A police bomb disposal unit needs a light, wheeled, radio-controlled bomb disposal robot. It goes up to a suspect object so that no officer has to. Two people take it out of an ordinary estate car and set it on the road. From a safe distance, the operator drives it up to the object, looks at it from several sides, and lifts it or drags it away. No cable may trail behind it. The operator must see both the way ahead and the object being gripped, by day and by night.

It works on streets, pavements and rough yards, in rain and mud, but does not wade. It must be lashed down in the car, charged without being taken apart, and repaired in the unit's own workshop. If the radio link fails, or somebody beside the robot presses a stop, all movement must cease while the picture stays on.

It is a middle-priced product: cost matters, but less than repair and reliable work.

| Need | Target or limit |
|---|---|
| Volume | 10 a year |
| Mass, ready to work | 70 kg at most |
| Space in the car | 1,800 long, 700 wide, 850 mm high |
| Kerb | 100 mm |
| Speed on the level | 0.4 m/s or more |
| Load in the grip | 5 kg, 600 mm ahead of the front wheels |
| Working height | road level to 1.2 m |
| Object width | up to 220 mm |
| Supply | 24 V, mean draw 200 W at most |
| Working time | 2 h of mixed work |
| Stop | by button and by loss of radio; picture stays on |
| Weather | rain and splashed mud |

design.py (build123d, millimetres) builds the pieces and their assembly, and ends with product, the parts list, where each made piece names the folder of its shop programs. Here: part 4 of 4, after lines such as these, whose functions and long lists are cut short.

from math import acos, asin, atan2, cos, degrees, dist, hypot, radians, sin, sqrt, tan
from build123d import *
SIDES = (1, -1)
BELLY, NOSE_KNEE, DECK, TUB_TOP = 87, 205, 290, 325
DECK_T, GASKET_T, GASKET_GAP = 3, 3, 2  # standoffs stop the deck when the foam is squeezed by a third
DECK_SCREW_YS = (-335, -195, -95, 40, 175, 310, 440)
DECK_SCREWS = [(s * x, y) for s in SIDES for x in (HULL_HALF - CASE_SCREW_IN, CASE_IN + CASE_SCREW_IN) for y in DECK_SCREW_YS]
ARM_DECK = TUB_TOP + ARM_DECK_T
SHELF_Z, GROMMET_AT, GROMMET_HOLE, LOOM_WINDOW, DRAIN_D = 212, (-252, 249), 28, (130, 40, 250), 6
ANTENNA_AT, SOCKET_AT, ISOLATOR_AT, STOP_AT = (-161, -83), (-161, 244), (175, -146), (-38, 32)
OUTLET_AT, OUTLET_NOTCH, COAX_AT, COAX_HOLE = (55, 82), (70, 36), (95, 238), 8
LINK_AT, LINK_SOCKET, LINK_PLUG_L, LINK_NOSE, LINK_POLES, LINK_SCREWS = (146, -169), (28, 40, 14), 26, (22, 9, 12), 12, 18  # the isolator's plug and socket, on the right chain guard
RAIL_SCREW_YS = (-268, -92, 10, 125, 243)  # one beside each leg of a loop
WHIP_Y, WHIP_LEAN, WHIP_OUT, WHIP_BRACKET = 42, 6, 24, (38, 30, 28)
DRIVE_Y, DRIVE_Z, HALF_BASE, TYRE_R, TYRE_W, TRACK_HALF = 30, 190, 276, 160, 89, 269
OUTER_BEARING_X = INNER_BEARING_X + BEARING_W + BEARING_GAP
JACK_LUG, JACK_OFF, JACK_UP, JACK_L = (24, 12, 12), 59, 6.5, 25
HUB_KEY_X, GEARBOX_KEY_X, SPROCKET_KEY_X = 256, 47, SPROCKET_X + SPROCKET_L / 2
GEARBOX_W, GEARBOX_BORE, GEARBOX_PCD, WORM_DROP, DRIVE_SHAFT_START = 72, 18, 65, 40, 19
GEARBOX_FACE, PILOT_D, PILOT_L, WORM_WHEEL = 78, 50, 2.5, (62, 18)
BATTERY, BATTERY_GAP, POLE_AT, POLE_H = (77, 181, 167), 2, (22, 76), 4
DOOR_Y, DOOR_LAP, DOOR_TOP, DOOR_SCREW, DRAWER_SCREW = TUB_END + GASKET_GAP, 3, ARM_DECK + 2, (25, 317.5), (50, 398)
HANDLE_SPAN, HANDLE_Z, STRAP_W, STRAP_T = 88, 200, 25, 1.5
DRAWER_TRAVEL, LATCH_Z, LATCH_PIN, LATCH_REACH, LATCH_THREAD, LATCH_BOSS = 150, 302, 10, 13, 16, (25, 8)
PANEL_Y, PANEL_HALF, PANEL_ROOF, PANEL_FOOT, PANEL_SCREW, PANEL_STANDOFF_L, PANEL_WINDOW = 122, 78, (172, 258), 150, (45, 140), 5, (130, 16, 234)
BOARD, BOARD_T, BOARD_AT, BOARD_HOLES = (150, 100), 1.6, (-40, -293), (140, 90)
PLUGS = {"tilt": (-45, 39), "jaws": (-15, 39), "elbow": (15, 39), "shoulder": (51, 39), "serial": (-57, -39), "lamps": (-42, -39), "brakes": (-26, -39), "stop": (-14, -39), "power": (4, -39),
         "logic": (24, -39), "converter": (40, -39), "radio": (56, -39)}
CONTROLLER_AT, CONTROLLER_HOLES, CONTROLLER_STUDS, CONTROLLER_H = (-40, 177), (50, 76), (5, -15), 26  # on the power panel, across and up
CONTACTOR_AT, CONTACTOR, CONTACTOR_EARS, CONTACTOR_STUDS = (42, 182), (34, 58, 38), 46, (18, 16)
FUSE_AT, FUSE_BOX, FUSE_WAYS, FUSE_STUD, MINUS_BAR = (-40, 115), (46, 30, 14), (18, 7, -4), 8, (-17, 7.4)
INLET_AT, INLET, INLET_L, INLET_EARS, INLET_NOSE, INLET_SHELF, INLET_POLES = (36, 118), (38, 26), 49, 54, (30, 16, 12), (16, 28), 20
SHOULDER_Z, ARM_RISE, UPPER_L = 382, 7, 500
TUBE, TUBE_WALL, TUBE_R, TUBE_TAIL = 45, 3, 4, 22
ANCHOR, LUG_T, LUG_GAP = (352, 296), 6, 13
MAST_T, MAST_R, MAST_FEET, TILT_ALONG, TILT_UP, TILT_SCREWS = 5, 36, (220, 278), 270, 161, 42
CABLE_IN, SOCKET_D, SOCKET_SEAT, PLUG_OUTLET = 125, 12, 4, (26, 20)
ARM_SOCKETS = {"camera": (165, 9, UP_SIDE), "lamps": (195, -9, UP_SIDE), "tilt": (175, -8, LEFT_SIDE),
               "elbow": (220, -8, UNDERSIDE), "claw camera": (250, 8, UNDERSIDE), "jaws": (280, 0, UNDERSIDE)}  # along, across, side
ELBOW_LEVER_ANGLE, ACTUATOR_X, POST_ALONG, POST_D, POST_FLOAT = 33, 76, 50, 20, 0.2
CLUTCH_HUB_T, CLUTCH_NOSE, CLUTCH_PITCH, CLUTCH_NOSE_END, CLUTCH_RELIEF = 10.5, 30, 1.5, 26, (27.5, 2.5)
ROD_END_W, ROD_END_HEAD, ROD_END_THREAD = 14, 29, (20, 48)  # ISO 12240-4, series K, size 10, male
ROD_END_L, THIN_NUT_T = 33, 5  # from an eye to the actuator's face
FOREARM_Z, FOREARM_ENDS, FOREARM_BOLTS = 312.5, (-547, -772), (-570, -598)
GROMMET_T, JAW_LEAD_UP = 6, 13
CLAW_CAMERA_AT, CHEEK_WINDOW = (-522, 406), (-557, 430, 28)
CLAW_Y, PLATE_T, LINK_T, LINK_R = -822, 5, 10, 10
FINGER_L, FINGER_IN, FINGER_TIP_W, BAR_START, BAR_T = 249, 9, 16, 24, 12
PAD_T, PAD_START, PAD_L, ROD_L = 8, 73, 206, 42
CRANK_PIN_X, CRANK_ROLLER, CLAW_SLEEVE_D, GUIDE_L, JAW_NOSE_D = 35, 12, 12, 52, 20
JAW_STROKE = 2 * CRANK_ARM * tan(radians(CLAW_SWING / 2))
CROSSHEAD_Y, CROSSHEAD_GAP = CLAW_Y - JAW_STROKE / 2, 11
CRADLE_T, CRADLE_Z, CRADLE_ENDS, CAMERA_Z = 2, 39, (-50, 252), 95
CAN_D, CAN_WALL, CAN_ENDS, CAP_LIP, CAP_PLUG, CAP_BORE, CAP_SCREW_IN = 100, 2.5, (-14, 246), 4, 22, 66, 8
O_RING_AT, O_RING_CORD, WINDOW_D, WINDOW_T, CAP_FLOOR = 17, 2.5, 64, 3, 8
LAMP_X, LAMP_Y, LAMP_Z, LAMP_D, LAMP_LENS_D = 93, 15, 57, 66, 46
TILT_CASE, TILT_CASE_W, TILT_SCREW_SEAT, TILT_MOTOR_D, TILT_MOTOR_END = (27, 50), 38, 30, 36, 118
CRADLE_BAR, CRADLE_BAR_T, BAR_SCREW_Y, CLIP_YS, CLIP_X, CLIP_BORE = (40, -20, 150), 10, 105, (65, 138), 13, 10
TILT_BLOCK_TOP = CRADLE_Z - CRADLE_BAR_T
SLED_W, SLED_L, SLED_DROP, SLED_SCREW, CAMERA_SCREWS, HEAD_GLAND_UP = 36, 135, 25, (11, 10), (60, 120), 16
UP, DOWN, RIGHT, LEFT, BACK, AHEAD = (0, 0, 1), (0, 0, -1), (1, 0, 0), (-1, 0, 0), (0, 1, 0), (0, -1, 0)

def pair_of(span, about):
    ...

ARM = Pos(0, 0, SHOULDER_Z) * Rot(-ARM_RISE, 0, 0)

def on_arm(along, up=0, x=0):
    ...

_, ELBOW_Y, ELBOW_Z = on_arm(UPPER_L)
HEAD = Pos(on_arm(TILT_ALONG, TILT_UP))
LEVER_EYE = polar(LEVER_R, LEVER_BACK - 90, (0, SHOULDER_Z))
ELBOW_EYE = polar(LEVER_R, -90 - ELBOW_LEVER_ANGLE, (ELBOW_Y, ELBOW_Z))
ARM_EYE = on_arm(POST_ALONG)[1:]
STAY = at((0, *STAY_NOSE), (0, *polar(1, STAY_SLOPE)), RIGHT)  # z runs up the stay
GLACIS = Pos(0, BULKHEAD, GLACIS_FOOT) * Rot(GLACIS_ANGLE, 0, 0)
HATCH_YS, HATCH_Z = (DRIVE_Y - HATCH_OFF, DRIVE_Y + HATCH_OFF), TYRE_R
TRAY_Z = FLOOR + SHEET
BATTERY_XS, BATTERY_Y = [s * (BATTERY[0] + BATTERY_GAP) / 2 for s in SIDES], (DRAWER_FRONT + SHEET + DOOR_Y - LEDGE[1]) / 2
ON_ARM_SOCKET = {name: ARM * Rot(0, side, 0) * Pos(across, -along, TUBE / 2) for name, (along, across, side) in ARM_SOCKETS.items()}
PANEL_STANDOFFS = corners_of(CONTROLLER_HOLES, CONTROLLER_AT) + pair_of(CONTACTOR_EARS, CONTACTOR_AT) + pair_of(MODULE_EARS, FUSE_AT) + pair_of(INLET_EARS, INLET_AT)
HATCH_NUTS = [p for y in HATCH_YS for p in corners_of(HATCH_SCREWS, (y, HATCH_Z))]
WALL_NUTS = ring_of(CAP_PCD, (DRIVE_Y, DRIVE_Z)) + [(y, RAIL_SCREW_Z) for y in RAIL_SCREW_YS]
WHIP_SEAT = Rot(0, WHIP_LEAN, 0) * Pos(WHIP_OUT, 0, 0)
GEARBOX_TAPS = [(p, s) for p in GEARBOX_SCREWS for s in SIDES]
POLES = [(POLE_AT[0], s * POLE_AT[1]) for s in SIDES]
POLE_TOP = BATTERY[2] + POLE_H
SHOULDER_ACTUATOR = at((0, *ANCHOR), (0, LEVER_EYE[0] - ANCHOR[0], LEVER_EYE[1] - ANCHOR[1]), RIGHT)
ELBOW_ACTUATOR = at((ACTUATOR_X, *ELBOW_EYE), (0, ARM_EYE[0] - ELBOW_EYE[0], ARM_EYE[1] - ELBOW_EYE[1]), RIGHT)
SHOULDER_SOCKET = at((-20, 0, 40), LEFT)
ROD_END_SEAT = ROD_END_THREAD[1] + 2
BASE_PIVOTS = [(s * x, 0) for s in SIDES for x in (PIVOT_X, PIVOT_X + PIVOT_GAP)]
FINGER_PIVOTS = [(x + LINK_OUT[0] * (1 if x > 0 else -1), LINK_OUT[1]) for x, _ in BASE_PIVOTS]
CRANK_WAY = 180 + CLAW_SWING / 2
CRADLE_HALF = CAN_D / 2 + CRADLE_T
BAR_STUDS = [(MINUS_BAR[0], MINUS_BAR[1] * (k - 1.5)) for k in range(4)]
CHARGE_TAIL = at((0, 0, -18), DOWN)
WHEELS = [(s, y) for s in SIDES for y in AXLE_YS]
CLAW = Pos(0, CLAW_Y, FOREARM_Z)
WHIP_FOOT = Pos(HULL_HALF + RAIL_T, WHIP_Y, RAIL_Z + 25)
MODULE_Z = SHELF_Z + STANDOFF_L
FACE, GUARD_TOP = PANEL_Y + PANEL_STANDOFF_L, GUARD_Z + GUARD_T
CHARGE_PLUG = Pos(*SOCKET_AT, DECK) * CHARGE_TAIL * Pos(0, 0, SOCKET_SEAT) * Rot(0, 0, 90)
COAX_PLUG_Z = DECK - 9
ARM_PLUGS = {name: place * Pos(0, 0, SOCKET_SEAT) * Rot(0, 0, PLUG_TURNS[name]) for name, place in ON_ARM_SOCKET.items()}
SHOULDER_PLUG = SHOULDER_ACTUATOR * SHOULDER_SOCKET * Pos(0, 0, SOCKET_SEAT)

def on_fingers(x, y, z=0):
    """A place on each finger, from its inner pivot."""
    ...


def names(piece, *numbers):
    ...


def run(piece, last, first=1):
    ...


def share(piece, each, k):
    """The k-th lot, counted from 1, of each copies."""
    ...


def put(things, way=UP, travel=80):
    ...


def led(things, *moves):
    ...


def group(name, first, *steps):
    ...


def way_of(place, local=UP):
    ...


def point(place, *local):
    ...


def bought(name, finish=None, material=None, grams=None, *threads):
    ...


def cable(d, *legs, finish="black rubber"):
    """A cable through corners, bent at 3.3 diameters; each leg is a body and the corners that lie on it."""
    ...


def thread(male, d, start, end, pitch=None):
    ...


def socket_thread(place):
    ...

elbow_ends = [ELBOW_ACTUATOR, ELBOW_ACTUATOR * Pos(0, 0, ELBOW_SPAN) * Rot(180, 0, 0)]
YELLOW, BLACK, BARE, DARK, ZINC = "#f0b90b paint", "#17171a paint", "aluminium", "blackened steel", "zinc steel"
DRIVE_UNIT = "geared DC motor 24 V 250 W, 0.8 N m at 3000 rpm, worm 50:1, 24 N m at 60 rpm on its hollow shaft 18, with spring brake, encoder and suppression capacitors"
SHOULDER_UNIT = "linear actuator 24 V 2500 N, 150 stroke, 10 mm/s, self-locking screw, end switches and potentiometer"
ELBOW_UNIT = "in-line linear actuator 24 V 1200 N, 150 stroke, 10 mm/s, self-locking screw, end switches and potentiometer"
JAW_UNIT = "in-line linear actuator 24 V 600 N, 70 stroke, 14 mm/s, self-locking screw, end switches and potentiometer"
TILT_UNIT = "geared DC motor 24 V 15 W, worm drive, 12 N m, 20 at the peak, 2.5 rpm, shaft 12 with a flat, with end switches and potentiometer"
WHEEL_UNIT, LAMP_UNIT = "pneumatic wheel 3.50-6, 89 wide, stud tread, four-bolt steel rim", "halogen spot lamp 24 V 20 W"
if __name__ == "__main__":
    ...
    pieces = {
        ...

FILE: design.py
        "Switch nut": bought("panel nut 22 x 1", "black plastic", "PA6", None, thread(False, 22, (0, 0, 0), (0, 0, 5), 1)),
        "Rod end": bought("rod end bearing ISO 12240-4, size 10, male M10", DARK, "steel", 65, thread(True, 10, *((0, 0, z) for z in ROD_END_THREAD))),
        "Rim": bought(WHEEL_UNIT, YELLOW, "steel", 700), "Tyre": bought(WHEEL_UNIT, "#46474a rubber", "rubber NR", 1200),
        "Axle sprocket": bought("sprocket 08B-1, 24 teeth, bore 20 with keyway", DARK, "steel", 480, thread(False, 6, (13, 0, 0), (21, 0, 0))),
        "Drive sprocket": bought("sprocket for two 08B-1 chains, 12 teeth, bore 20 with keyway", DARK, "steel", 220, thread(False, 6, (13, 0, 0), (18, 0, 0))),
        "Chain": bought("roller chain 08B-1, 12.7 pitch, 62 links", DARK, "steel", 540),
        "Drive gearmotor": bought(DRIVE_UNIT, "dark grey paint", "aluminium", 4100, *(thread(False, 6, (s * GEARBOX_W / 2, *p), (s * (GEARBOX_W / 2 - 15), *p)) for p, s in GEARBOX_TAPS)),
        "Drive gearmotor output": bought(DRIVE_UNIT, "steel", "steel", 300),
        "Shoulder actuator": bought(SHOULDER_UNIT, "dark grey paint", "aluminium", 1300, socket_thread(SHOULDER_SOCKET)),
        "Shoulder actuator rod": bought(SHOULDER_UNIT, "stainless steel", "stainless steel", 350),
        "Elbow actuator": bought(ELBOW_UNIT, "#eceef0 paint", "aluminium", 850, thread(False, 10, (0, 0, ROD_END_L), (0, 0, ROD_END_SEAT))),
        "Elbow actuator rod": bought(ELBOW_UNIT, "chrome", "stainless steel", 200, thread(False, 10, (0, 0, -ROD_END_L), (0, 0, -ROD_END_SEAT))),
        "Jaw actuator": bought(JAW_UNIT, BARE, "aluminium", 420), "Jaw actuator rod": bought(JAW_UNIT, "chrome", "stainless steel", 70),
        "Tilt gearmotor": bought(TILT_UNIT, BLACK, "aluminium", 780), "Tilt gearmotor shaft": bought(TILT_UNIT, "steel", "steel", 70),
        "Battery": bought("lithium iron phosphate battery 12.8 V 20 Ah, 40 A, 60 A for 10 s, with its own cut-out, for two in series, 181 x 77 x 167", "dark grey plastic", "ABS", 2700, *(thread(False, 5, (*p, POLE_TOP), (*p, POLE_TOP - 10)) for p in POLES)),
        "Drive controller": bought("dual DC motor controller 24 V 2 x 32 A, with encoder inputs", BARE, "aluminium", 130),
        "Contactor": bought("contactor 24 V 100 A", "black plastic", "PA6", 250), "Fuse box": bought("fuse box, three separate ways of 7.5 A, 15 A and 7.5 A, and a minus bar", "red plastic", "PA6", 90),
        "Radio": bought("radio receiver and video transmitter 12 V 6 W, with watchdog contact", BARE, "aluminium", 150),
        "Converter": bought("DC converter 24 V to 12 V 3 A", BARE, "aluminium", 90),
        "Command antenna": bought("UHF stub antenna with bulkhead socket", "black rubber", "PA6", 110, thread(True, 12, (0, 0, 0), (0, 0, -14), 1)),
        "Video whip": bought("whip antenna with spring foot", DARK, "stainless steel", 120, thread(True, 12, (0, 0, 0), (0, 0, -14), 1)),
        "Charging socket": bought("capped charging socket 24 V 5 A, plugged at its rear", "black plastic", "PA6", 25, thread(True, 16, (0, 0, 0), (0, 0, -18), 1.5), socket_thread(CHARGE_TAIL)),
        "Key isolator": bought("key isolator switch 24 V 100 A", "chrome", "PA6", 90, thread(True, 22, (0, 0, 0), (0, 0, 14), 1)),
        "Emergency stop button": bought("latching emergency stop button, 22 mm, one break contact", "#d8300f plastic", "PA6", 45, thread(True, 22, (0, 0, 0), (0, 0, -14), 1)),
        "Camera": bought("zoom television camera 12 V 4 W", "dark grey paint", "aluminium", 450, *(thread(False, 4, (0, -y, -SLED_DROP), (0, -y, 8 - SLED_DROP)) for y in CAMERA_SCREWS)),
        "Claw camera": bought("ball camera 12 V 1 W on a threaded stalk", "#5a5a58 paint", "aluminium", 60, thread(True, 8, (0, 0, 0), (0, 0, -9))),
        "Lamp": bought(LAMP_UNIT, "#26282d paint", "aluminium", 160, thread(False, 6, (CRADLE_HALF - LAMP_X, 0, 0), (CRADLE_HALF - LAMP_X + 13, 0, 0))),
        "Lamp lens": bought(LAMP_UNIT, "white plastic", "glass", 30),
    }
    pieces["Rod tip"]["threads"] = [thread(True, 6, (0, 0, -2), (0, 0, -12))]
    pieces["Latch boss"]["threads"] = [thread(False, LATCH_THREAD, (0, 0, 0), (0, 0, LATCH_BOSS[1]), 1.5)]
    pieces["Clutch hub"]["threads"] = [thread(True, CLUTCH_NOSE, (0, 0, CLUTCH_NOSE_END), (0, 0, CLUTCH_HUB_T + CLUTCH_RELIEF[1]), CLUTCH_PITCH)]
    pieces["Upper arm"]["threads"] = [thread(False, SOCKET_D, *(point(ARM.inverse() * place, 0, 0, z) for z in (0, -TUBE_WALL)), 1) for place in ON_ARM_SOCKET.values()]
    pieces["Finger bar"]["threads"] = [thread(False, 6, (0, 0, 0), (0, 14, 0))]

    HANDS = ("right", "left")
    WHEEL_NAMES = [f"{hand} {end} wheel" for hand in HANDS for end in ("front", "rear")]
    bodies = {
        "hull": ["Belly-1"],
        **{wheel: [f"{p}-{k}" for p in ("Axle", "Hub", "Axle washer", "Axle nut", "Rim", "Tyre", "Axle sprocket", "Sprocket set screw, thread lock", "Bearing spacer")]
           + names("Key", k, k + 4) + names("Bearing inner ring", k, k + 4) + share("Wheel bolt, thread lock", 4, k) for k, wheel in enumerate(WHEEL_NAMES, 1)},
        **{f"{hand} drive": [f"{p}-{k}" for p in ("Drive gearmotor output", "Drive shaft", "Gearbox key", "Drive sprocket")]
           + [f"Key-{k + 8}", f"Cap bearing inner ring-{k}", f"Bearing spacer-{k + 4}", f"Sprocket set screw, thread lock-{k + 4}"] for k, hand in enumerate(HANDS, 1)},
        "upper arm": ["Upper arm-1", "Arm lever-1", "Lever bush-1", "Arm post-1", "Post washer-1", "Post screw, thread lock-1", "Eye washer-2", "Eye screw, thread lock-2", "Tilt gearmotor-1", "Arm bushing-1",
                      *run("Pivot sleeve", 3), *run("Pivot bush", 4), *run("Mast plate", 2), *run("Mast bush", 2), *run("Tilt motor screw", 4), *run("Arm socket", 6), *run("Angled plug", 6)],
        "shoulder case": ["Shoulder actuator-1", "Angled plug-7"], "shoulder rod": ["Shoulder actuator rod-1", "Eye bolt-2", "Eye nut-2"],
        "forearm": ["Forearm-1", "Pivot pin-2", "Elbow post-1", "Lever screw, thread lock-1", "Eye washer-1", "Eye screw, thread lock-1", "Elbow block-1", "Stay-1", "Stay end-1",
                    "Stay screw, thread lock-1", "Claw camera-1", "Actuator guide-1", "Jaw actuator-1", *names("Keeper screw, thread lock", 3, 4), *run("Elbow cheek", 2), *run("Cheek packer", 2),
                    *run("Cheek bolt", 2), *run("Cheek nut", 2), "Actuator fork-1", "Claw plate-1", "Lower claw plate-1", "Crosshead track-1", *run("Track screw, thread lock", 4), *run("Cheek washer", 4),
                    *run("Claw bolt", 4), *run("Claw nut", 4), *run("Claw dowel", 2), *run("Claw pivot", 4), *run("Pivot nut", 4), "Forearm lid-1", *run("Lid screw", 4), "Forearm grommet-1",
                    "Clutch hub-1", *run("Clutch screw, thread lock", 6), *run("Clutch lining", 2), "Elbow lever-1", "Pressure plate-1", "Disc spring-1", "Clutch nut, thread lock-1", "Stop pin-1", "Elbow buffer-1"],
        "elbow case": ["Elbow actuator-1", "Rod end-1", "Rod end nut-1"], "elbow rod": ["Elbow actuator rod-1", "Rod end-2", "Rod end nut-2"],
        "crosshead": ["Jaw actuator rod-1", *run("Crosshead plate", 2), *run("Crosshead pin", 2), *run("Guide pin", 2), *run("Crank roller", 2), *run("Guide roller", 2)],
        **{f"{hand} crank": [f"Claw crank-{k}", *names("Claw sleeve", 2 * k - 1, 2 * k + 3)] for k, hand in enumerate(HANDS, 1)},
        **{f"{hand} link": [f"Claw link-{k}", *names("Claw sleeve", 2 * k, 2 * k + 4)] for k, hand in enumerate(HANDS, 1)},
        **{f"{hand} finger": [f"Finger bar-{k}", f"Rod tip-{k}", f"Finger pad-{k}", *share("Finger plate", 2, k), *share("Claw pivot", 2, k + 2), *share("Pivot nut", 2, k + 2)] for k, hand in enumerate(HANDS, 1)},
        "head": ["Cradle-1", "Tilt gearmotor shaft-1", "Tilt block-1", "Tilt cap-1", "Camera tube-1", "Front cap-1", "Rear cap-1", "Window-1", "Camera sled-1", "Camera-1", "Hood-1", "Camera gland-1",
                 "Cradle bar-1", "Lens collar-1", *run("Tilt cap screw, thread lock", 2), *run("Bar screw, thread lock", 2), *run("Cable clip", 2), *run("Clip screw", 2),
                 *run("Cradle screw, thread lock", 4), *run("Lamp", 2), *run("Lamp lens", 2), *run("Lamp screw, thread lock", 2), *run("Cap seal", 2), *run("Sled screw", 4), *run("Hood spacer", 4), *run("Hood screw", 4)],
    }

    def joined(how, piece, *others):
        return [[other, piece, how] for other in others]

    # All welds are TIG; each weldment is made in a jig and coated afterwards.
    joins = [
        *joined("weld", "Belly-1", "Bulkhead-1", *(f"{hand} {wall} wall-1" for hand in ("Right", "Left") for wall in ("outer", "inner", "tub"))),
        *joined("weld", "Bulkhead-1", "Right inner wall-1", "Left inner wall-1", "Right tub wall-1", "Left tub wall-1"),
        *joined("weld", "Shelf-1", "Right inner wall-1", "Left inner wall-1"), *joined("weld", "Glacis-1", "Right tub wall-1", "Left tub wall-1", "Bulkhead-1"),
        *joined("press", "Shelf-1", *run("Unit standoff", 4), *run("Board standoff", 4)), *joined("weld", "Right tub wall-1", "Latch boss-1"),
        *joined("press", "Power panel-1", *run("Panel standoff", len(PANEL_STANDOFFS)), *run("Panel nut", 2)),
        *joined("weld", "Battery drawer-1", "Battery door-1", *run("Drawer horn", 2)), *joined("press", "Battery drawer-1", *run("Drawer nut", 2), *run("Front wall nut", 5)),
        *joined("weld", "Battery door-1", "Door ledge-1"), *joined("glue", "Battery door-1", "Door gasket-1"),
        *joined("glue", "Battery clamp-1", *run("Battery pad", 4)), *joined("glue", "Battery drawer-1", *names("Battery pad", 5, 6)), *joined("glue", "Door ledge-1", *names("Battery pad", 7, 8)),
        *joined("weld", "Arm deck-1", *run("Shoulder bracket", 2), "Anchor clevis-1"), *joined("glue", "Arm deck-1", *run("Slot lip", 2)),
        *joined("weld", "Upper arm-1", "Arm lever-1", *run("Pivot sleeve", 3), *run("Mast plate", 2)), *joined("press", "Arm lever-1", "Lever bush-1"), *joined("snap", "Upper arm-1", "Arm bushing-1"),
        *joined("weld", "Stay-1", "Stay end-1", "Elbow block-1"), *joined("weld", "Elbow block-1", *run("Elbow cheek", 2)), *joined("press", "Claw plate-1", *run("Claw dowel", 2)),
        *joined("glue", "Front cap-1", "Window-1", "Lens collar-1"), *joined("weld", "Rail strip-1", "Whip bracket-1"),
        *joined("glue", "Elbow cheek-1", "Clutch lining-1"), *joined("glue", "Pressure plate-1", "Clutch lining-2"), *joined("press", "Stop pin-1", *run("Elbow cheek", 2)),
        *joined("glue", "Forearm-1", "Forearm grommet-1"), *joined("press", "Chain guard-1", *run("Guard nut", 2)), *joined("clamp", "Tilt cap-1", "Tilt gearmotor shaft-1"),
    ]
    for k, hand in enumerate(("Right", "Left"), 1):
        joins += [
            *joined("press", f"{hand} outer wall-1", *share("Wall nut", len(WALL_NUTS), k), *share("Hatch nut", len(HATCH_NUTS), k), *share("Deck standoff", len(DECK_SCREW_YS), k)),
            *joined("weld", f"{hand} outer wall-1", *share("Axle doubler", 2, k), *share("Jack lug", 2, k)), *joined("weld", f"Drive boss-{k}", f"{hand} inner wall-1", f"{hand} tub wall-1"),
            *joined("press", f"{hand} inner wall-1", *share("Inner standoff", len(DECK_SCREW_YS), k)), *joined("snap", f"{hand} inner wall-1", f"Cable bushing-{k}"),
            *joined("weld", f"{hand} inner wall-1", f"Chain guard-{k}"), *joined("press", f"{hand} tub wall-1", *share("Tub standoff", 5, k)), *joined("weld", f"Rail strip-{k}", f"Front loop-{k}", f"Rear loop-{k}"),
            *joined("press", f"Lashing pocket-{k}", f"Lashing bar-{k}"), *joined("press", f"Drive cap-{k}", f"Cap bearing outer ring-{k}"),
            *joined("press", f"Drive shaft-{k}", f"Cap bearing inner ring-{k}"), *joined("press", f"Pivot sleeve-{k}", *share("Pivot bush", 2, k)), *joined("press", f"Mast plate-{k}", f"Mast bush-{k}"),
            *joined("press", f"Crosshead plate-{k}", *run("Crosshead pin", 2), *run("Guide pin", 2)),
            *joined("press", f"Claw crank-{k}", *names("Claw sleeve", 2 * k - 1, 2 * k + 3)), *joined("press", f"Claw link-{k}", *names("Claw sleeve", 2 * k, 2 * k + 4)),
            *joined("weld", f"Finger bar-{k}", *share("Finger plate", 2, k)), *joined("glue", f"Finger bar-{k}", f"Finger pad-{k}"),
        ]
    for k in range(1, 5):
        joins += [*joined("press", f"Axle doubler-{k}", *share("Doubler nut", 4, k)),
                  *joined("press", f"Axle housing-{k}", f"Lip seal-{k}", *names("Bearing outer ring", k, k + 4)), *joined("press", f"Axle-{k}", *names("Bearing inner ring", k, k + 4))]

    def hinge(name, on, moves, where, axis=LEFT, limits=None):
        return {"name": name, "type": "hinge", "on": on, "moves": moves, "at": list(where), "axis": list(axis), **({"range": limits} if limits else {})}

    def slide(name, on, moves, place, axis, limits=None):
        return {"name": name, "type": "slide", "on": on, "moves": moves, "at": list(place), "axis": list(axis), **({"range": limits} if limits else {})}

    # The units' end switches end the ranges; the actuators hold by their self-locking screws, and the head by its worm. The head is free in every pose, and looks level or below at any shoulder angle.
    joints = [
        *(hinge(f"{hand} drive", "hull", f"{hand} drive", (s * SPROCKET_KEY_X, DRIVE_Y, DRIVE_Z), RIGHT) for hand, s in zip(HANDS, SIDES)),
        *(hinge(wheel, "hull", wheel, (s * OUTER_BEARING_X, y, TYRE_R), RIGHT) for wheel, (s, y) in zip(WHEEL_NAMES, WHEELS)),
        {**hinge("shoulder", "hull", "upper arm", (0, 0, SHOULDER_Z), LEFT, [-8, 82]), "after": {"elbow": 0}, "holds_by": ["Shoulder actuator-1", "Shoulder actuator rod-1"]},
        hinge("shoulder actuator swing", "hull", "shoulder case", (0, *ANCHOR)),
        slide("shoulder stroke", "shoulder case", "shoulder rod", point(SHOULDER_ACTUATOR, 0, 0, 200), way_of(SHOULDER_ACTUATOR)),
        {**hinge("elbow", "upper arm", "forearm", (0, ELBOW_Y, ELBOW_Z), LEFT, [-80, 10]), "after": {"shoulder": 35}, "holds_by": ["Elbow actuator-1", "Elbow actuator rod-1"]},
        hinge("elbow actuator swing", "forearm", "elbow case", (ACTUATOR_X, *ELBOW_EYE)),
        slide("elbow stroke", "elbow case", "elbow rod", point(ELBOW_ACTUATOR, 0, 0, 300), way_of(ELBOW_ACTUATOR)),
        {**slide("jaws", "forearm", "crosshead", (0, CLAW_Y + 60, FOREARM_Z), BACK, [0, round(JAW_STROKE, 1)]), "holds_by": ["Jaw actuator-1", "Jaw actuator rod-1"]},
        {**hinge("camera tilt", "upper arm", "head", HEAD.position, LEFT, [-90, 15]), "holds_by": ["Tilt gearmotor-1", "Tilt gearmotor shaft-1"]},
    ]
    loops = [{"between": ["shoulder rod", "upper arm"], "at": [0, *LEVER_EYE], "axis": RIGHT}, {"between": ["elbow rod", "upper arm"], "at": [ACTUATOR_X, *ARM_EYE], "axis": RIGHT}]
    for k, (hand, s) in enumerate(zip(HANDS, SIDES)):
        joints += [hinge(f"{hand} crank", "forearm", f"{hand} crank", point(CLAW, *BASE_PIVOTS[2 * k]), UP), hinge(f"{hand} link", "forearm", f"{hand} link", point(CLAW, *BASE_PIVOTS[2 * k + 1]), UP),
                   hinge(f"{hand} finger", f"{hand} crank", f"{hand} finger", point(CLAW, *FINGER_PIVOTS[2 * k]), UP)]
        loops += [{"between": [f"{hand} crank", "crosshead"], "type": "slot", "at": [s * CRANK_PIN_X, CROSSHEAD_Y, FOREARM_Z], "axis": UP, "along": [s * cos(radians(CRANK_WAY)), sin(radians(CRANK_WAY)), 0]},
                  {"between": [f"{hand} link", f"{hand} finger"], "at": point(CLAW, *FINGER_PIVOTS[2 * k + 1]), "axis": UP}]

    # The hull's harness is laid before the two decks go on, and the arm's is drawn through the upper arm with its sockets; the plugs join them. The power panel is wired in place from the rear.
    # The deck's three plugs are joined and parted with the deck held 200 above the hull, on the slack of their leads. Cables have no steps here
    order = [group("right guard", "Chain guard-1", put(run("Guard nut", 2), DOWN, 10))]
    for k, (hand, s) in enumerate(zip(("Right", "Left"), SIDES), 1):
        order += [
            *(group(f"doubler {j}", f"Axle doubler-{j}", put(share("Doubler nut", 4, j), (-s, 0, 0), 10)) for j in (2 * k - 1, 2 * k)),
            group(f"outer wall {k}", f"{hand} outer wall-1", put(share("Wall nut", len(WALL_NUTS), k) + share("Hatch nut", len(HATCH_NUTS), k), (-s, 0, 0), 40),
                  put(share("Deck standoff", len(DECK_SCREW_YS), k), DOWN, 10), *(put(f"@doubler {j}", (-s, 0, 0), 40) for j in (2 * k - 1, 2 * k)), put(share("Jack lug", 2, k), (s, 0, 0), 10)),
            group(f"inner wall {k}", f"{hand} inner wall-1", put(share("Inner standoff", len(DECK_SCREW_YS), k), DOWN, 220), put("@right guard" if s > 0 else "Chain guard-2", (s, 0, 0), 30)),
            group(f"tub wall {k}", f"{hand} tub wall-1", put(share("Tub standoff", 5, k), DOWN, 250)),
        ]
    order += [
        group("shelf", "Shelf-1", put(run("Unit standoff", 4) + run("Board standoff", 4), DOWN, 15)),
        {"put": ["Belly-1"]}, put("Bulkhead-1", UP, 220), *(put(f"@tub wall {k}", UP, 260) for k in (1, 2)), put("Latch boss-1", RIGHT, 130), *(put(f"@inner wall {k}", UP, 260) for k in (1, 2)),
        *(put(piece, (s, 0, 0), 130) for k, s in enumerate(SIDES, 1) for piece in (f"Drive boss-{k}", f"@outer wall {k}")),
        put("@shelf", UP, 130), put("Glacis-1", UP, 60), led("Window grommet-1", (0, 100, 0), (0, 0, 110)),
        put("Emergency stop button-1", way_of(GLACIS), 110), led("Switch nut-2", way_of(GLACIS, (0, 0, -45)), (0, 120, 0), (0, 0, 100)),
    ]
    for k, s in enumerate(SIDES, 1):
        out = (s, 0, 0)
        order += [
            led([f"Drive gearmotor-{k}", f"Drive gearmotor output-{k}"], (-s * 4, 0, 0), (0, 620, 0)), put(share("Gearbox screw", 4, k), out, 140),
            group(f"drive cap {k}", f"Drive cap-{k}", put([f"Cap bearing outer ring-{k}", f"Cap bearing inner ring-{k}"], (-s, 0, 0), 30)),
            group(f"drive shaft {k}", f"Drive shaft-{k}", put([f"Gearbox key-{k}", f"Key-{k + 8}"], UP, 30), put(f"Drive sprocket-{k}", out, 70), put(f"Sprocket set screw, thread lock-{k + 4}", UP, 20),
                  put(f"Bearing spacer-{k + 4}", out, 40), put(f"@drive cap {k}", out, 40)),
            put(f"@drive shaft {k}", out, 210), put(share("Flange washer", 4, k), out, 30), put(share("Flange screw", 4, k), out, 40),
        ]
    for k, (s, y) in enumerate(WHEELS, 1):
        out, inward = (s, 0, 0), (-s, 0, 0)
        order += [
            group(f"axle {k}", f"Axle housing-{k}", put([f"Bearing outer ring-{k}", f"Bearing inner ring-{k}"], inward, 30), put(f"Bearing spacer-{k}", out, 50),
                  put([f"Bearing outer ring-{k + 4}", f"Bearing inner ring-{k + 4}"], out, 30), put(f"Lip seal-{k}", out, 20), put(f"Axle-{k}", inward, 130), put(names("Key", k, k + 4), UP, 60)),
            put(f"@axle {k}", out, 80), put(share("Housing washer", 4, k), out, 110), put(share("Housing screw", 4, k), out, 120),
            led(f"Axle sprocket-{k}", (-s * 29, 0, 0), (0, HATCH_YS[y > DRIVE_Y] - y, 0), (s * 200, 0, 0)), put(f"Sprocket set screw, thread lock-{k}", UP, 170),
            {"put": [f"Chain-{k}"], "in_place": "wound"},  # led round both sprockets, and closed with its connecting link at the window
            led(f"Jack screw, thread lock-{k}", (0, JACK_L if y < DRIVE_Y else -JACK_L, 0), (s * 110, 0, 0)), put(f"Chain hatch-{k}", out, 110), put(share("Hatch screw", 4, k), out, 110),
            put(f"Hub-{k}", out, 80), put(f"Axle washer-{k}", out, 40), put(f"Axle nut-{k}", out, 40),
        ]
    order += [
        *(led(f"Cable bushing-{k}", (-s * 12, 0, 0), (0, 0, 90)) for k, s in enumerate(SIDES, 1)), put("Coax grommet-1", RIGHT, 20),
        group("right rail", "Rail strip-1", put(["Front loop-1", "Rear loop-1", "Whip bracket-1"], RIGHT, 30), put("Video whip-1", way_of(WHIP_SEAT), 90), put("Antenna nut-2", way_of(WHIP_SEAT, DOWN), 50)),
        group("left rail", "Rail strip-2", put(["Front loop-2", "Rear loop-2"], LEFT, 30)),
        *(step for k, (hand, s) in enumerate(zip(HANDS, SIDES), 1) for step in (put(f"@{hand} rail", (s, 0, 0), 120), put(share("Rail screw", len(RAIL_SCREW_YS), k), (s, 0, 0), 130))),
        *(step for k, (s, _) in enumerate(WHEELS, 1) for step in (put([f"Rim-{k}", f"Tyre-{k}"], (s, 0, 0), 120), put(share("Wheel bolt, thread lock", 4, k), (s, 0, 0), 70))),
        group("power panel", "Power panel-1", put(run("Panel standoff", len(PANEL_STANDOFFS)), AHEAD, 20), led(run("Panel nut", 2), (0, 0, 10), (0, 50, 0)), put("Panel grommet-1", BACK, 60),
              put(["Drive controller-1", "Contactor-1", "Fuse box-1", "Battery inlet-1"], BACK, 80), put(run("Unit screw", len(PANEL_STANDOFFS)), BACK, 80)),
        put("@power panel", BACK, 400), put(run("Panel screw", 2), DOWN, 20),
        led(["Isolator socket-1", "Isolator plug-1"], (0, 0, 16), (15, 0, 0), (0, 0, 150)), put(run("Socket screw", 2), UP, 150),
        put(["Radio-1", "Converter-1", "Control board-1"], UP, 200), put(run("Unit screw", len(PANEL_STANDOFFS) + 4, len(PANEL_STANDOFFS) + 1) + run("Board screw", 4), UP, 260),
        group("deck", "Deck-1",
              *(group(f"pocket {k}", f"Lashing pocket-{k}", put(f"Lashing bar-{k}", RIGHT, 70)) for k in (1, 2)), put("@pocket 1", DOWN, 10), put("@pocket 2", DOWN, 10), put(run("Lashing screw, thread lock", 8), UP, 20),
              put(["Command antenna-1", "Charging socket-1"], UP, 30), put(["Antenna nut-1", "Socket nut-1", "Key isolator-1"], DOWN, 60), put("Switch nut-1", UP, 40), put(["Coax plug-1", "Angled plug-8"], DOWN, 50)),
        put("Deck gasket-1", UP, 450), put("@deck", UP, 450), put(run("Deck screw", len(DECK_SCREWS)), UP, 30),

        group("upper arm", "Upper arm-1", put("Arm lever-1", way_of(ARM, BACK), 120), put([*run("Pivot sleeve", 3), "Mast plate-1"], RIGHT, 60), put("Mast plate-2", LEFT, 20),
              put(["Lever bush-1", "Mast bush-1", *names("Pivot bush", 1, 3)], RIGHT, 40), put(["Mast bush-2", *names("Pivot bush", 2, 4)], LEFT, 25), put("Arm bushing-1", way_of(ARM), 20),
              *(put(f"{piece}-{k}", way_of(place), 20) for piece in ("Arm socket", "Angled plug") for k, place in enumerate(ON_ARM_SOCKET.values(), 1)),
              put("Arm post-1", RIGHT, 70), put("Post washer-1", LEFT, 40), put("Post screw, thread lock-1", LEFT, 50),
              put("Tilt block-1", UP, 60), put(["Tilt gearmotor-1", "Tilt gearmotor shaft-1"], LEFT, 70), put(run("Tilt motor screw", 4), LEFT, 50),
              led("Tilt cap-1", (0, 0, -5), (0, -80, 0)), led(run("Tilt cap screw, thread lock", 2), (0, 0, -25), (0, -80, 0))),
        group("shoulder", "Arm deck-1", put(run("Shoulder bracket", 2), UP, 20), put("Anchor clevis-1", DOWN, 20),
              put(run("Deck socket", 2), DOWN, 50), put(run("Deck socket nut", 2), UP, 90), put("@upper arm", UP, 140), put("Pivot pin-1", RIGHT, 130), put(run("Keeper screw, thread lock", 2), RIGHT, 70),
              *(put(f"Slot lip-{k}", AHEAD, 280) for k in (1, 2)), put(["Shoulder actuator-1", "Shoulder actuator rod-1"], DOWN, 60), put(run("Eye bolt", 2), LEFT, 110), put(run("Eye nut", 2), RIGHT, 90),
              put("Angled plug-7", LEFT, 70)),
        put("Arm deck gasket-1", UP, 450), put("@shoulder", UP, 450), put(run("Arm deck screw", 10), UP, 30), put(run("Deck plug", 2), UP, 30),

        *(group(f"{part.lower()} {k}", f"Claw {part}-{k}", put(names("Claw sleeve", 2 * k - first, 2 * k + 4 - first), DOWN, 35)) for k in (1, 2) for part, first in (("crank", 1), ("link", 0))),
        *(group(f"finger {k}", f"Finger bar-{k}", put(f"Finger plate-{2 * k - 1}", (0, 0, s), 10), put(f"Finger plate-{2 * k}", (0, 0, -s), 10), put(f"Rod tip-{k}", AHEAD, 20), put(f"Finger pad-{k}", (-s, 0, 0), 10))
          for k, s in enumerate(SIDES, 1)),
        group("crosshead", "Crosshead plate-2", put(run("Crosshead pin", 2) + run("Guide pin", 2), UP, 20), put(run("Crank roller", 2), UP, 20)),
        group("lower plate", "Lower claw plate-1", put("Crosshead track-1", UP, 10), put(run("Track screw, thread lock", 4), DOWN, 20)),
        group("stay", "Stay-1", put("Stay end-1", way_of(STAY, DOWN), 20), put("Elbow block-1", way_of(STAY), 50), put("Elbow cheek-1", RIGHT, 10), put("Elbow cheek-2", LEFT, 10),
              put("Elbow buffer-1", BACK, 80), put("Stop pin-1", LEFT, 90), put("Claw plate-1", DOWN, 10), put("Stay screw, thread lock-1", DOWN, 20)),
        group("elbow lever", "Elbow lever-1", put("Elbow post-1", RIGHT, 10), put("Lever screw, thread lock-1", LEFT, 30)),
        group("pressure plate", "Pressure plate-1", put("Clutch lining-2", LEFT, 10)),
        group("forearm", "Forearm-1", put("Actuator guide-1", AHEAD, 70), put(["Jaw actuator-1", "Jaw actuator rod-1"], BACK, 320), put("Actuator fork-1", BACK, 70), put("Forearm grommet-1", BACK, 20),
              put("Forearm lid-1", UP, 10), put(run("Lid screw", 4), UP, 20), put("@crosshead", DOWN, 50),
              put("@crank 1", UP, 60), put("@crank 2", UP, 60), put("Crosshead plate-1", UP, 30), put(run("Guide roller", 2), DOWN, 20), put("@lower plate", DOWN, 20),
              put("@link 1", UP, 60), put("@link 2", UP, 60), put("@stay", UP, 60),
              put("@finger 1", AHEAD, 40), put("@finger 2", AHEAD, 40), put(run("Claw pivot", 8), UP, 80), put(run("Pivot nut", 8), DOWN, 20),
              put(run("Claw bolt", 4), DOWN, 75), put(run("Claw nut", 4), UP, 15), put(run("Claw dowel", 2), DOWN, 75), put(run("Cheek packer", 2), DOWN, 60),
              put(share("Cheek washer", 2, 2), LEFT, 10), put(run("Cheek bolt", 2), LEFT, 110), put(share("Cheek washer", 2, 1), RIGHT, 25), put(run("Cheek nut", 2), RIGHT, 40),
              put("Claw camera-1", LEFT, 30), put("Clutch hub-1", RIGHT, 20), put(run("Clutch screw, thread lock", 6), RIGHT, 40), put("Clutch lining-1", RIGHT, 40), put("@elbow lever", RIGHT, 40),
              put("@pressure plate", RIGHT, 40), put("Disc spring-1", RIGHT, 40), put("Clutch nut, thread lock-1", RIGHT, 40)),
        put("@forearm", AHEAD, 120), put("Pivot pin-2", LEFT, 100), put(names("Keeper screw, thread lock", 3, 4), LEFT, 60),
        *(group(f"rod end {k}", f"Rod end-{k}", put(f"Rod end nut-{k}", way_of(place), 30)) for k, place in enumerate(elbow_ends, 1)),
        group("elbow actuator", ["Elbow actuator-1", "Elbow actuator rod-1"], *(put(f"@rod end {k}", way_of(place, DOWN), 25) for k, place in enumerate(elbow_ends, 1))),
        led("@elbow actuator", (40, 0, 0), (0, 0, 300)), put(run("Eye washer", 2), RIGHT, 20), put(run("Eye screw, thread lock", 2), RIGHT, 20),

        group("cradle", "Cradle-1", put(["Lamp-1", "Lamp lens-1"], RIGHT, 10), put(["Lamp-2", "Lamp lens-2"], LEFT, 10), led("Lamp screw, thread lock-1", (-15, 0, 0), (0, 0, 70)), led("Lamp screw, thread lock-2", (15, 0, 0), (0, 0, 70)),
              put("Cradle bar-1", DOWN, 20), put(run("Bar screw, thread lock", 2), UP, 90), put(run("Cable clip", 2), DOWN, 20), put(run("Clip screw", 2), DOWN, 30)),
        put("@cradle", UP, 30), put(run("Cradle screw, thread lock", 4), UP, 90),
        group("front cap", "Front cap-1", put("Window-1", BACK, 30), put("Lens collar-1", BACK, 30), {"put": ["Cap seal-1"], "in_place": "opened"}),  # both O-rings are stretched over their caps
        group("rear cap", "Rear cap-1", {"put": ["Cap seal-2"], "in_place": "opened"}, put("Camera gland-1", BACK, 15), put("Camera sled-1", AHEAD, 30), put(run("Sled screw", 2), AHEAD, 150),
              put("Camera-1", UP, 80), put(names("Sled screw", 3, 4), DOWN, 30)),
        group("camera", "Camera tube-1", put("@front cap", AHEAD, 30), put("@rear cap", BACK, 260)),
        put("@camera", UP, 80), put(run("Hood spacer", 2), RIGHT, 90), put(names("Hood spacer", 3, 4), LEFT, 90), put("Hood-1", BACK, 450),
        put(run("Hood screw", 2), RIGHT, 90), put(names("Hood screw", 3, 4), LEFT, 90),

        group("battery clamp", "Battery clamp-1", put(run("Battery pad", 4), DOWN, 30)),
        group("door", "Battery door-1", put("Door ledge-1", AHEAD, 20)),
        group("batteries", "Battery drawer-1", put(run("Drawer horn", 2), AHEAD, 40), put("@door", BACK, 30),
              led(run("Drawer nut", 2), (0, 0, 20), (0, -40, 0), (0, 0, 230)), led(run("Front wall nut", 3), (0, 0, -10), (0, -30, 0)), led(names("Front wall nut", 4, 5) + names("Battery pad", 5, 6), (0, 40, 0), (0, 0, 230)),
              led(names("Battery pad", 7, 8), (0, -40, 0), (0, 0, 120)), put("Drawer handle-1", BACK, 10), led(run("Handle screw", 2), (0, -40, 0), (0, 0, 160)),
              put("Door gasket-1", AHEAD, 260), put("Battery plug-1", AHEAD, 40), put(run("Plug screw", 2), AHEAD, 60),
              put(run("Battery", 2), UP, 250), put("@battery clamp", UP, 100), put("Carrying strap-1", UP, 80), put(run("Clamp screw, thread lock", 6), UP, 80), put([*run("Pole cap", 3), "Pole fuse-1"], UP, 80)),
        group("latch", "Drawer latch-1", put("Latch nut-1", LEFT, 40)),
        put("@batteries", BACK, 320), put("@latch", RIGHT, 130), put(run("Drawer screw", 2), DOWN, 20), put(run("Door screw", 2), BACK, 80),
    ]

    # Supply, all:
    #   24 V battery rail, 60 A: two batteries in series, a 60 A fuse on the plus pole, drawer plug and key isolator, on 10 mm2 wire. The charging socket is ahead of the key, behind 7.5 A.
    #   24 V drive rail, 60 A: from the contactor to the drive controller (2 x 30 A at the motors' peak, set to draw 45 A at most), and through 15 A to the board's four bridges and its brake switch (2 A fuse).
    #   Minus: on 10 mm2 from the inlet to the drive controller, and on 2.5 mm2 to the fuse box's minus bar, from which the board's power plug, its logic plug and the charging socket each have a return.
    #   24 V logic rail: from the key through a 7.5 A fuse of its own to the board, its lamp switch (3 A fuse), the contactor's coil and the converter, so that no fault of a motor or lamp takes the radio with it.
    #   12 V, 3 A: from the converter to the radio and both cameras, which stay on after a stop. 5 V, 0.1 A: on the board, for the controller, and through a resistor each for the potentiometers.
    # Loads:
    #   Drive motors: drive controller, two 4 mm2 wires each. Their encoders: drive controller, one cable each. Their brakes: the board's brake switch, one cable each.
    #   Shoulder, elbow, jaw and tilt motors (limited to 4.2, 2.1, 1.5 and 1 A) and their potentiometers: one bridge and one analogue input each, on one five-core cable each; end switches are inside the units.
    #   Lamps: the board's lamp switch. Cameras: radio unit. All that the arm carries has a plug on the upper arm, and the arm has two on the deck.
    #   Stop: the button, the radio's watchdog contact and the board's coil switch lie in series with the contactor's coil. When it drops, the drive rail is dead and the brakes fall in;
    #   the board reads the same chain and shuts its bridges, but leaves the lamps as they were.
    RED, BOARD_Z, OVER, WINDOW_Z = "red plastic", MODULE_Z + BOARD_T, DRIVE_Z + 51, PANEL_WINDOW[2]
    POLE_X, POLE_Z, (POLE_FRONT, POLE_REAR) = BATTERY_XS[0] + POLE_AT[0], TRAY_Z + POLE_TOP + 6, (BATTERY_Y - POLE_AT[1], BATTERY_Y + POLE_AT[1])
    (PLUS_X, MINUS_X), (CONTACT_IN, CONTACT_OUT) = ([x for x, _ in pair_of(span, middle)] for span, middle in ((INLET_POLES, INLET_AT), (CONTACTOR_STUDS[0], CONTACTOR_AT)))
    INLET_Y, INLET_Z = FACE + INLET_SHELF[1] + 4, INLET_AT[1] + (INLET[1] + INLET_SHELF[0]) / 2
    CONTACT_Y, CONTACT_Z, SUPPLY_Y = FACE + CONTACTOR[2] + 4, CONTACTOR_AT[1] + CONTACTOR_STUDS[1], FACE + CONTROLLER_H + 4
    STRIP = [CONTROLLER_AT[0] + 5.5 * (k - 1.5) for k in range(4)]  # left motor, right motor
    CHARGE_X, DRIVE_X, LOGIC_X = (FUSE_AT[0] - way for way in FUSE_WAYS)
    FUSE_Y, FUSE_IN, FUSE_OUT = FACE + FUSE_BOX[2], FUSE_AT[1] - FUSE_STUD, FUSE_AT[1] + FUSE_STUD
    BAR_X, BAR_ZS = FUSE_AT[0] - MINUS_BAR[0], [FUSE_AT[1] + up for _, up in BAR_STUDS]
    MOTOR_X, MOTOR_Z, ON_GUARD, LINK_Z = GEARBOX_FACE - GEARBOX_W / 2, DRIVE_Z - WORM_DROP, GUARD_TOP + 3, GUARD_TOP + LINK_SOCKET[2] / 2
    LINK_XS = [LINK_AT[0] - s * LINK_POLES / 2 for s in SIDES]

    def in_hull(d, *points, finish="black rubber"):
        return cable(d, ("hull", *points), finish=finish)

    def on_board(name, dx=0):
        return BOARD_AT[0] + PLUGS[name][0] + dx, BOARD_AT[1] + PLUGS[name][1]

    def to_plug(name, x, z, dx=0):
        """Through the bulkhead's window at x, z, and down on to a plug of the board."""
        px, py = on_board(name, dx)
        return [(x, -208, z), *([(x, max(py, -268), z)] if x != px else []), (px, py, z), (px, py, BOARD_Z)]

    def forward(x, y, dz=0):
        """Up to the power panel's window, through it, and on over the gearboxes."""
        return [(x, y, WINDOW_Z + dz), (x, PANEL_Y - 16, WINDOW_Z + dz), (x, PANEL_Y - 48, OVER + dz)]

    def to_isolator(x, y, pole):
        z, front = GROMMET_AT[1] + 2, LINK_AT[1] - LINK_SOCKET[1] / 2
        return [(x, -40, OVER), (x, -200, z), (x, y, z), (pole, y, z), (pole, front - 10, LINK_Z), (pole, front, LINK_Z)]

    def fused_pair(d, way, rise, stud, lane, onward):
        """A plus lead from a fuse, and its return to the minus bar; they run one above the other."""
        plus = [(way, FUSE_Y + 2.5, FUSE_OUT), (way, FUSE_Y + 2.5, rise), (lane, FUSE_Y + 2.5, rise), *forward(lane, FUSE_Y + 2.5, -2), *onward(-2)]
        minus = [(BAR_X, FUSE_Y + 6.5, BAR_ZS[stud]), (lane, FUSE_Y + 6.5, BAR_ZS[stud]), *forward(lane, FUSE_Y + 6.5, 2), *onward(2)]
        return in_hull(d, *plus, finish=RED), in_hull(d, *minus)

    def to_charger(dz):
        """It lies in an S on the left guard, with the slack that the raised deck takes."""
        z, (x, y, outlet) = ON_GUARD + 2 + dz, point(CHARGE_PLUG, PLUG_OUTLET[0], 0, PLUG_OUTLET[1])
        return [(-2, -60, OVER + dz), (-57, -170, 238 + dz), (-57, -244, 238 + dz), (-85, -244, 238 + dz), (-110, GROMMET_AT[0], 245 + dz), (-140, GROMMET_AT[0], 245 + dz), (-140, -190, z),
                (-140, -160, z), (-134, y - 10, z), (-157, y - 10, z), (-157, 60, z), (-182, 60, z), (-182, y - 60, z), (x, y - 25, outlet + dz), (x, y, outlet + dz)]

    def from_outlet(side, k, z, *onward):
        """Lead k of a deck socket, forward over the gearbox."""
        x = side * OUTLET_AT[0] + 6 * k
        return [(x, OUTLET_AT[1], TUB_TOP - 20), (x, OUTLET_AT[1], z), (x, -20, z), *onward]

    def into_arm(name, side, k, up):
        """Lead k of a deck plug arches over the shoulder, and runs inside the upper arm to its socket."""
        x, along, rise = side * OUTLET_AT[0] + 5.2 * k, CABLE_IN + 3 * side, 10 * side
        return cable(5, ("hull", (x, OUTLET_AT[1], ARM_DECK + 62), (x, OUTLET_AT[1], SHOULDER_Z + 85 + rise)),
                     ("upper arm", on_arm(along, 70 + rise, 6 * k), on_arm(along, up, 6 * k), point(ON_ARM_SOCKET[name], 0, 9, -18), point(ON_ARM_SOCKET[name], 0, 0, -8)))

    def from_plug(name, lead, *onward):
        return ("upper arm", *(point(ARM_PLUGS[name], PLUG_OUTLET[0] + run_on, 0, PLUG_OUTLET[1]) for run_on in (0, lead)), *onward)

    def on_head(*points):
        return ("head", *(point(HEAD, *p) for p in points))

    def up_the_mast(name, side, lead):
        """It bows forward between the mast plates, with the slack that the whole tilt takes, and back through both clips."""
        return from_plug(name, lead, on_arm(TILT_ALONG + 20, 112, 4 * side), on_arm(TILT_ALONG - 32, 132, 4 * side)), on_head((2.5 * side, CLIP_YS[0] - 28, CLIP_Z))

    LAMP_TAIL, GLAND_Z, CLIP_Z = LAMP_Y + 62, CAMERA_Z + HEAD_GLAND_UP, TILT_BLOCK_TOP - CLIP_BORE / 2 - 1.5
    cables = [
        # Battery drawer
        in_hull(6, *((s * (POLE_X + dx), y, z) for s in SIDES for dx, y, z in ((4.8, POLE_REAR + 6.4, POLE_Z), (17, DOOR_Y - 8, POLE_Z), (17, DOOR_Y - 8, HANDLE_Z + 25))[::s])),
        *(in_hull(6, (s * POLE_X, POLE_FRONT - cap, POLE_Z), (s * POLE_X, 188, POLE_Z), (s * POLE_X, 188, 205), (x, 188, 170), (x, 188, INLET_AT[1] + INLET[1] / 2), finish=colour)
          for s, cap, x, colour in ((-1, 11, PLUS_X, RED), (1, 8, MINUS_X, "black rubber"))),
        # Power panel
        in_hull(6, (PLUS_X, INLET_Y, INLET_Z), (72, INLET_Y, INLET_Z), (72, INLET_Y, 195), *forward(58, INLET_Y), *to_isolator(58, GROMMET_AT[0] + 4, LINK_XS[0]), finish=RED),
        in_hull(6, (CONTACT_IN, CONTACT_Y, CONTACT_Z), *forward(CONTACT_IN, CONTACT_Y), *to_isolator(CONTACT_IN, GROMMET_AT[0] - 4, LINK_XS[1]), finish=RED),
        in_hull(6, (CONTACT_OUT, CONTACT_Y, CONTACT_Z), (10, CONTACT_Y, CONTACT_Z), (-10, SUPPLY_Y, CONTROLLER_AT[1] + CONTROLLER_STUDS[0]), (CONTROLLER_AT[0], SUPPLY_Y, CONTROLLER_AT[1] + CONTROLLER_STUDS[0]), finish=RED),
        in_hull(6, (MINUS_X, INLET_Y, INLET_Z), (CONTROLLER_AT[0], SUPPLY_Y, CONTROLLER_AT[1] + CONTROLLER_STUDS[1])),
        in_hull(3.5, (MINUS_X, INLET_Y, INLET_Z), (8, INLET_Y + 4, INLET_Z - 4), (BAR_X, FUSE_Y + 24, BAR_ZS[3]), (BAR_X, FUSE_Y + 8, BAR_ZS[3])),
        in_hull(3, (PLUS_X, INLET_Y + 4, INLET_Z), (PLUS_X, INLET_Y + 20, INLET_Z), (8, INLET_Y + 20, INLET_Z), (CHARGE_X, FUSE_Y + 34, FUSE_IN), (CHARGE_X, FUSE_Y + 8, FUSE_IN), finish=RED),
        in_hull(3.5, (CONTACT_OUT, CONTACT_Y, CONTACT_Z), (CONTACT_OUT, CONTACT_Y, 160), (DRIVE_X, FUSE_Y + 28, FUSE_IN), (DRIVE_X, FUSE_Y + 8, FUSE_IN), finish=RED),
        in_hull(3, (CONTACT_IN, CONTACT_Y, CONTACT_Z), (CONTACT_IN, CONTACT_Y, 158), (8, CONTACT_Y, INLET_Z), (LOGIC_X, FUSE_Y + 22, FUSE_IN), (LOGIC_X, FUSE_Y + 8, FUSE_IN), finish=RED),
        *fused_pair(3, CHARGE_X, 144, 2, -2, to_charger),
        *fused_pair(3.5, DRIVE_X, 140, 1, 2, lambda dz: [(2, -120, OVER + dz), (-18, -180, 247 + dz), *to_plug("power", -18, 247 + dz, -2 * dz)]),
        *fused_pair(3, LOGIC_X, 136, 0, 6, lambda dz: [(6, -130, OVER + dz), (-6, -180, 254 + dz), *to_plug("logic", -6, 254 + dz, dz - 2)]),
        in_hull(4, (CONTACTOR_AT[0] - CONTACTOR[0] / 2, FACE + 16, 165), (11, FACE + 16, 165), *forward(11, FACE + 16), (11, -140, OVER), (1, -185, 246), *to_plug("logic", 1, 246, 4)),
        in_hull(4, (CONTROLLER_AT[0] - 18, FACE + 8, CONTROLLER_AT[1] + 42), *forward(CONTROLLER_AT[0] - 18, FACE + 8), (-58, -60, OVER), (-47, -150, 246), *to_plug("serial", -47, 246)),
        # The isolator's two tails lie in loops on the right guard
        *(in_hull(6, (pole, LINK_AT[1] + LINK_SOCKET[1] / 2 + LINK_PLUG_L, LINK_Z), (pole, y, z), (pole + 41, y, z), (pole + 41, -50, z), (stud, -120, DECK - DECK_T - 42), (stud, ISOLATOR_AT[1], DECK - DECK_T - 42), finish=RED)
          for pole, y, z, stud in zip(LINK_XS, (0, 14), (LINK_Z - 3, LINK_Z + 9), (ISOLATOR_AT[0] - 9, ISOLATOR_AT[0] + 9))),
        # Drive motors
        *(in_hull(4.5, (x, FACE + 20, CONTROLLER_AT[1] + 39), *forward(x, FACE + 20), (x, -10, OVER), (x, -28 - lag, 225), (end, -80 - lag, 225 - lag), (end, -125, 225 - lag), (end, -125, MOTOR_Z + 34.5), finish=colour)
          for x, end, lag, colour in zip(STRIP, (-MOTOR_X - 4, 4 - MOTOR_X, MOTOR_X - 4, MOTOR_X + 4), (12, 12, 6, 0), (RED, "black rubber") * 2)),
        *(in_hull(4, (x, FACE + 8, CONTROLLER_AT[1] + 42), *forward(x, FACE + 8), (x, -30, OVER), (x, -30, 205), (s * 20, -80, 194), (s * 20, -187, 194), (s * (MOTOR_X - 12), -187, MOTOR_Z + 18))
          for s, x in zip(SIDES, (CONTROLLER_AT[0] + 14, CONTROLLER_AT[0] - 14))),
        *(in_hull(4, (s * MOTOR_X, -165, MOTOR_Z + 32), (s * MOTOR_X, -165, 205), (x, -190, 240), *to_plug("brakes", x, 240, 2 * s)[1:]) for s, x in zip(SIDES, (-32, -38))),
        # Nose box and chain cases
        in_hull(4, point(GLACIS, STOP_AT[0], STOP_AT[1] - 10, -36), *to_plug("stop", STOP_AT[0], 253)),
        in_hull(4, (*on_board("converter"), BOARD_Z), (*on_board("converter"), 272), (66, -278, 272), (66, -278, MODULE_Z + 30)),
        in_hull(4, (*on_board("radio"), BOARD_Z), (*on_board("radio"), 248), (55, on_board("radio")[1], 248)),
        in_hull(3, (94, -278, MODULE_Z + 30), (94, -278, 275), (94, -310, 275), (94, -310, MODULE_Z + 40)),
        in_hull(3, (66, -310, MODULE_Z + 40), (66, -310, 280), (-60, -270, 280), (-100, -255, 254), (-185, -255, 254), (-185, -200, ON_GUARD), (-185, 0, ON_GUARD), (ANTENNA_AT[0], 0, ON_GUARD),
                (*ANTENNA_AT, ON_GUARD), (*ANTENNA_AT, COAX_PLUG_Z - 22)),
        in_hull(3, (105, -310, 242), (118, -310, 242), (110, -280, 242), (110, GROMMET_AT[0], 242), (168, GROMMET_AT[0], 242), (168, -228, 256), (130, -195, 262), (130, 50, 262), (130, *COAX_AT), (216, *COAX_AT),
                (220, WHIP_Y + 20, COAX_AT[1]), point(WHIP_FOOT * WHIP_SEAT, 0, 0, -40), point(WHIP_FOOT * WHIP_SEAT, 0, 0, -14)),
        # From the board and the radio to the shoulder actuator and the deck sockets
        cable(5, ("shoulder case", *(point(SHOULDER_PLUG, PLUG_OUTLET[0] + run_on, 0, PLUG_OUTLET[1]) for run_on in (0, 30))),
              ("hull", (-30, 180, 284), (-30, 112, 268), (-22, 60, 250), (11, -20, 250), (11, -130, 250), *to_plug("shoulder", 11, 260))),
        in_hull(5, *from_outlet(-1, -1, 263, *to_plug("tilt", -57, 262, -6))),
        in_hull(5, *from_outlet(-1, 0, 255, *to_plug("jaws", -55, 254))),
        in_hull(5, *from_outlet(-1, 1, 255, (-25, -130, 255), *to_plug("elbow", -25, 256))),
        in_hull(5, *from_outlet(1, -1, 259, (40, -110, 264), (-12, -160, 264), *to_plug("lamps", -12, 264))),
        *(in_hull(5, *from_outlet(1, k, 259, (OUTLET_AT[0] + 6 * k, -110, 259), (x, -200, 260), (x, y + 30, 260), (x, y, 245), (55, y, 245))) for k, x, y in ((0, 30, -318), (1, 38, -308))),
        # Arm and head
        *(into_arm(*lead) for lead in (("tilt", -1, -1, -8), ("jaws", -1, 0, -8), ("elbow", -1, 1, -8), ("lamps", 1, -1, 3), ("claw camera", 1, 0, 2), ("camera", 1, 1, 0))),
        cable(5, from_plug("elbow", 30, on_arm(290, -125, 40)), ("elbow case", point(ELBOW_ACTUATOR, -42, 0, 130), point(ELBOW_ACTUATOR, -18, 0, 130))),
        # The jaw actuator's cable hangs in a loop under the elbow, 70 longer than the raised forearm takes
        cable(5, from_plug("jaws", 85), ("forearm", (0, -420, FOREARM_Z - 40), (0, -485, FOREARM_Z - 40), (0, -510, FOREARM_Z + JAW_LEAD_UP), (0, FOREARM_BOLTS[1] - 12, FOREARM_Z + JAW_LEAD_UP))),
        cable(4, from_plug("claw camera", 48), ("forearm", (-52, -450, 350), (-52, -490, CLAW_CAMERA_AT[1]), (-52, CLAW_CAMERA_AT[0] + 5, CLAW_CAMERA_AT[1]))),
        cable(5, from_plug("tilt", TILT_ALONG - ARM_SOCKETS["tilt"][0] - PLUG_OUTLET[0], on_arm(TILT_ALONG, TILT_UP - TILT_MOTOR_END, -TUBE / 2 - MAST_T - TILT_CASE_W / 2))),
        cable(5, *up_the_mast("camera", 1, 95), on_head((2.5, CRADLE_ENDS[1] + 41, CLIP_Z), (0, CRADLE_ENDS[1] + 41, GLAND_Z), (0, CAN_ENDS[1] - CAP_FLOOR - 35, GLAND_Z))),
        cable(5, *up_the_mast("lamps", -1, 65), on_head((-2.5, CLIP_YS[1] + 30, CLIP_Z), (-LAMP_X - 3, CLIP_YS[1] + 30, 40), (-LAMP_X - 3, LAMP_TAIL + 30, LAMP_Z), (-LAMP_X - 3, LAMP_TAIL, LAMP_Z))),
        cable(4, on_head(*((s * x, y, z) for s in SIDES for x, y, z in ((LAMP_X - 3, LAMP_TAIL, LAMP_Z), (LAMP_X - 3, LAMP_TAIL + 35, LAMP_Z), (62, CRADLE_BAR[2] + 8, 33))[::s]))),
    ]

    product = {
        "name": "Bambi wheeled bomb disposal robot",
        "yearly": 10,
        "pieces": pieces, "bodies": bodies, "joins": joins, "joints": joints, "loops": loops,
        "couples": [{"follows": wheel, "drive": f"{HANDS[(k - 1) // 2]} drive", "between": [f"Axle sprocket-{k}", f"Drive sprocket-{(k + 1) // 2}"], "belt": f"Chain-{k}"} for k, wheel in enumerate(WHEEL_NAMES, 1)],
        "rolls": {"along": AHEAD, "wheels": [[wheel, f"Tyre-{k}"] for k, wheel in enumerate(WHEEL_NAMES, 1)], "driven_by": WHEEL_NAMES[0]},
        "drives": [
            *({"joint": f"{hand} drive", "by": [f"Drive gearmotor-{k}", f"Drive gearmotor output-{k}"], "rated": 24, "peak": 55, "speed": 360, "brake": True} for k, hand in enumerate(HANDS, 1)),
            {"joint": "shoulder", "by": ["Shoulder actuator-1", "Shoulder actuator rod-1"], "rated": 180, "peak": 220, "speed": 6},
            {"joint": "elbow", "by": ["Elbow actuator-1", "Elbow actuator rod-1"], "rated": 85, "peak": 105, "speed": 6},
            {"joint": "jaws", "by": ["Jaw actuator-1", "Jaw actuator rod-1"], "rated": 600, "peak": 750, "speed": 14},
            {"joint": "camera tilt", "by": ["Tilt gearmotor-1", "Tilt gearmotor shaft-1"], "rated": 12, "peak": 20, "speed": 15},
        ],
        "tools": [{"on": "Finger pad-1", "at": point(on_fingers(-FINGER_IN - PAD_T, -FINGER_L)[0], 0, 0, 0), "payload_kg": 5}],
        "bends": [[f"Slot lip-{k}", "Arm lever-1"] for k in (1, 2)],
        "tolerances": {"together": [["Claw plate", "Forearm"], ["Lower claw plate", "Forearm"], ["Claw plate", "Lower claw plate"]]},
        "order": order,
        "cables": cables,
        "show": [
            {"move": {"right drive": 220, "left drive": 220, "shoulder": 20, "camera tilt": -25}, "seconds": 1.2},
            {"light": True, "move": {"shoulder": 0, "elbow": -22, "camera tilt": -25}, "seconds": 1.2},
            {"move": {"jaws": 55}, "seconds": 0.8},
            {"move": {"shoulder": 55, "elbow": -55, "camera tilt": -75}, "seconds": 1.8},
            {"move": {"right drive": -70, "left drive": -70}, "seconds": 1.2},
        ],
        "spec": {"grams": 70000, "volts": 24, "watts": 200, "run_hours": 2, "use": "vehicle, outdoor"},  # as drawn it is 72 kg. The two hours are of mixed work, at about 130 W
    }
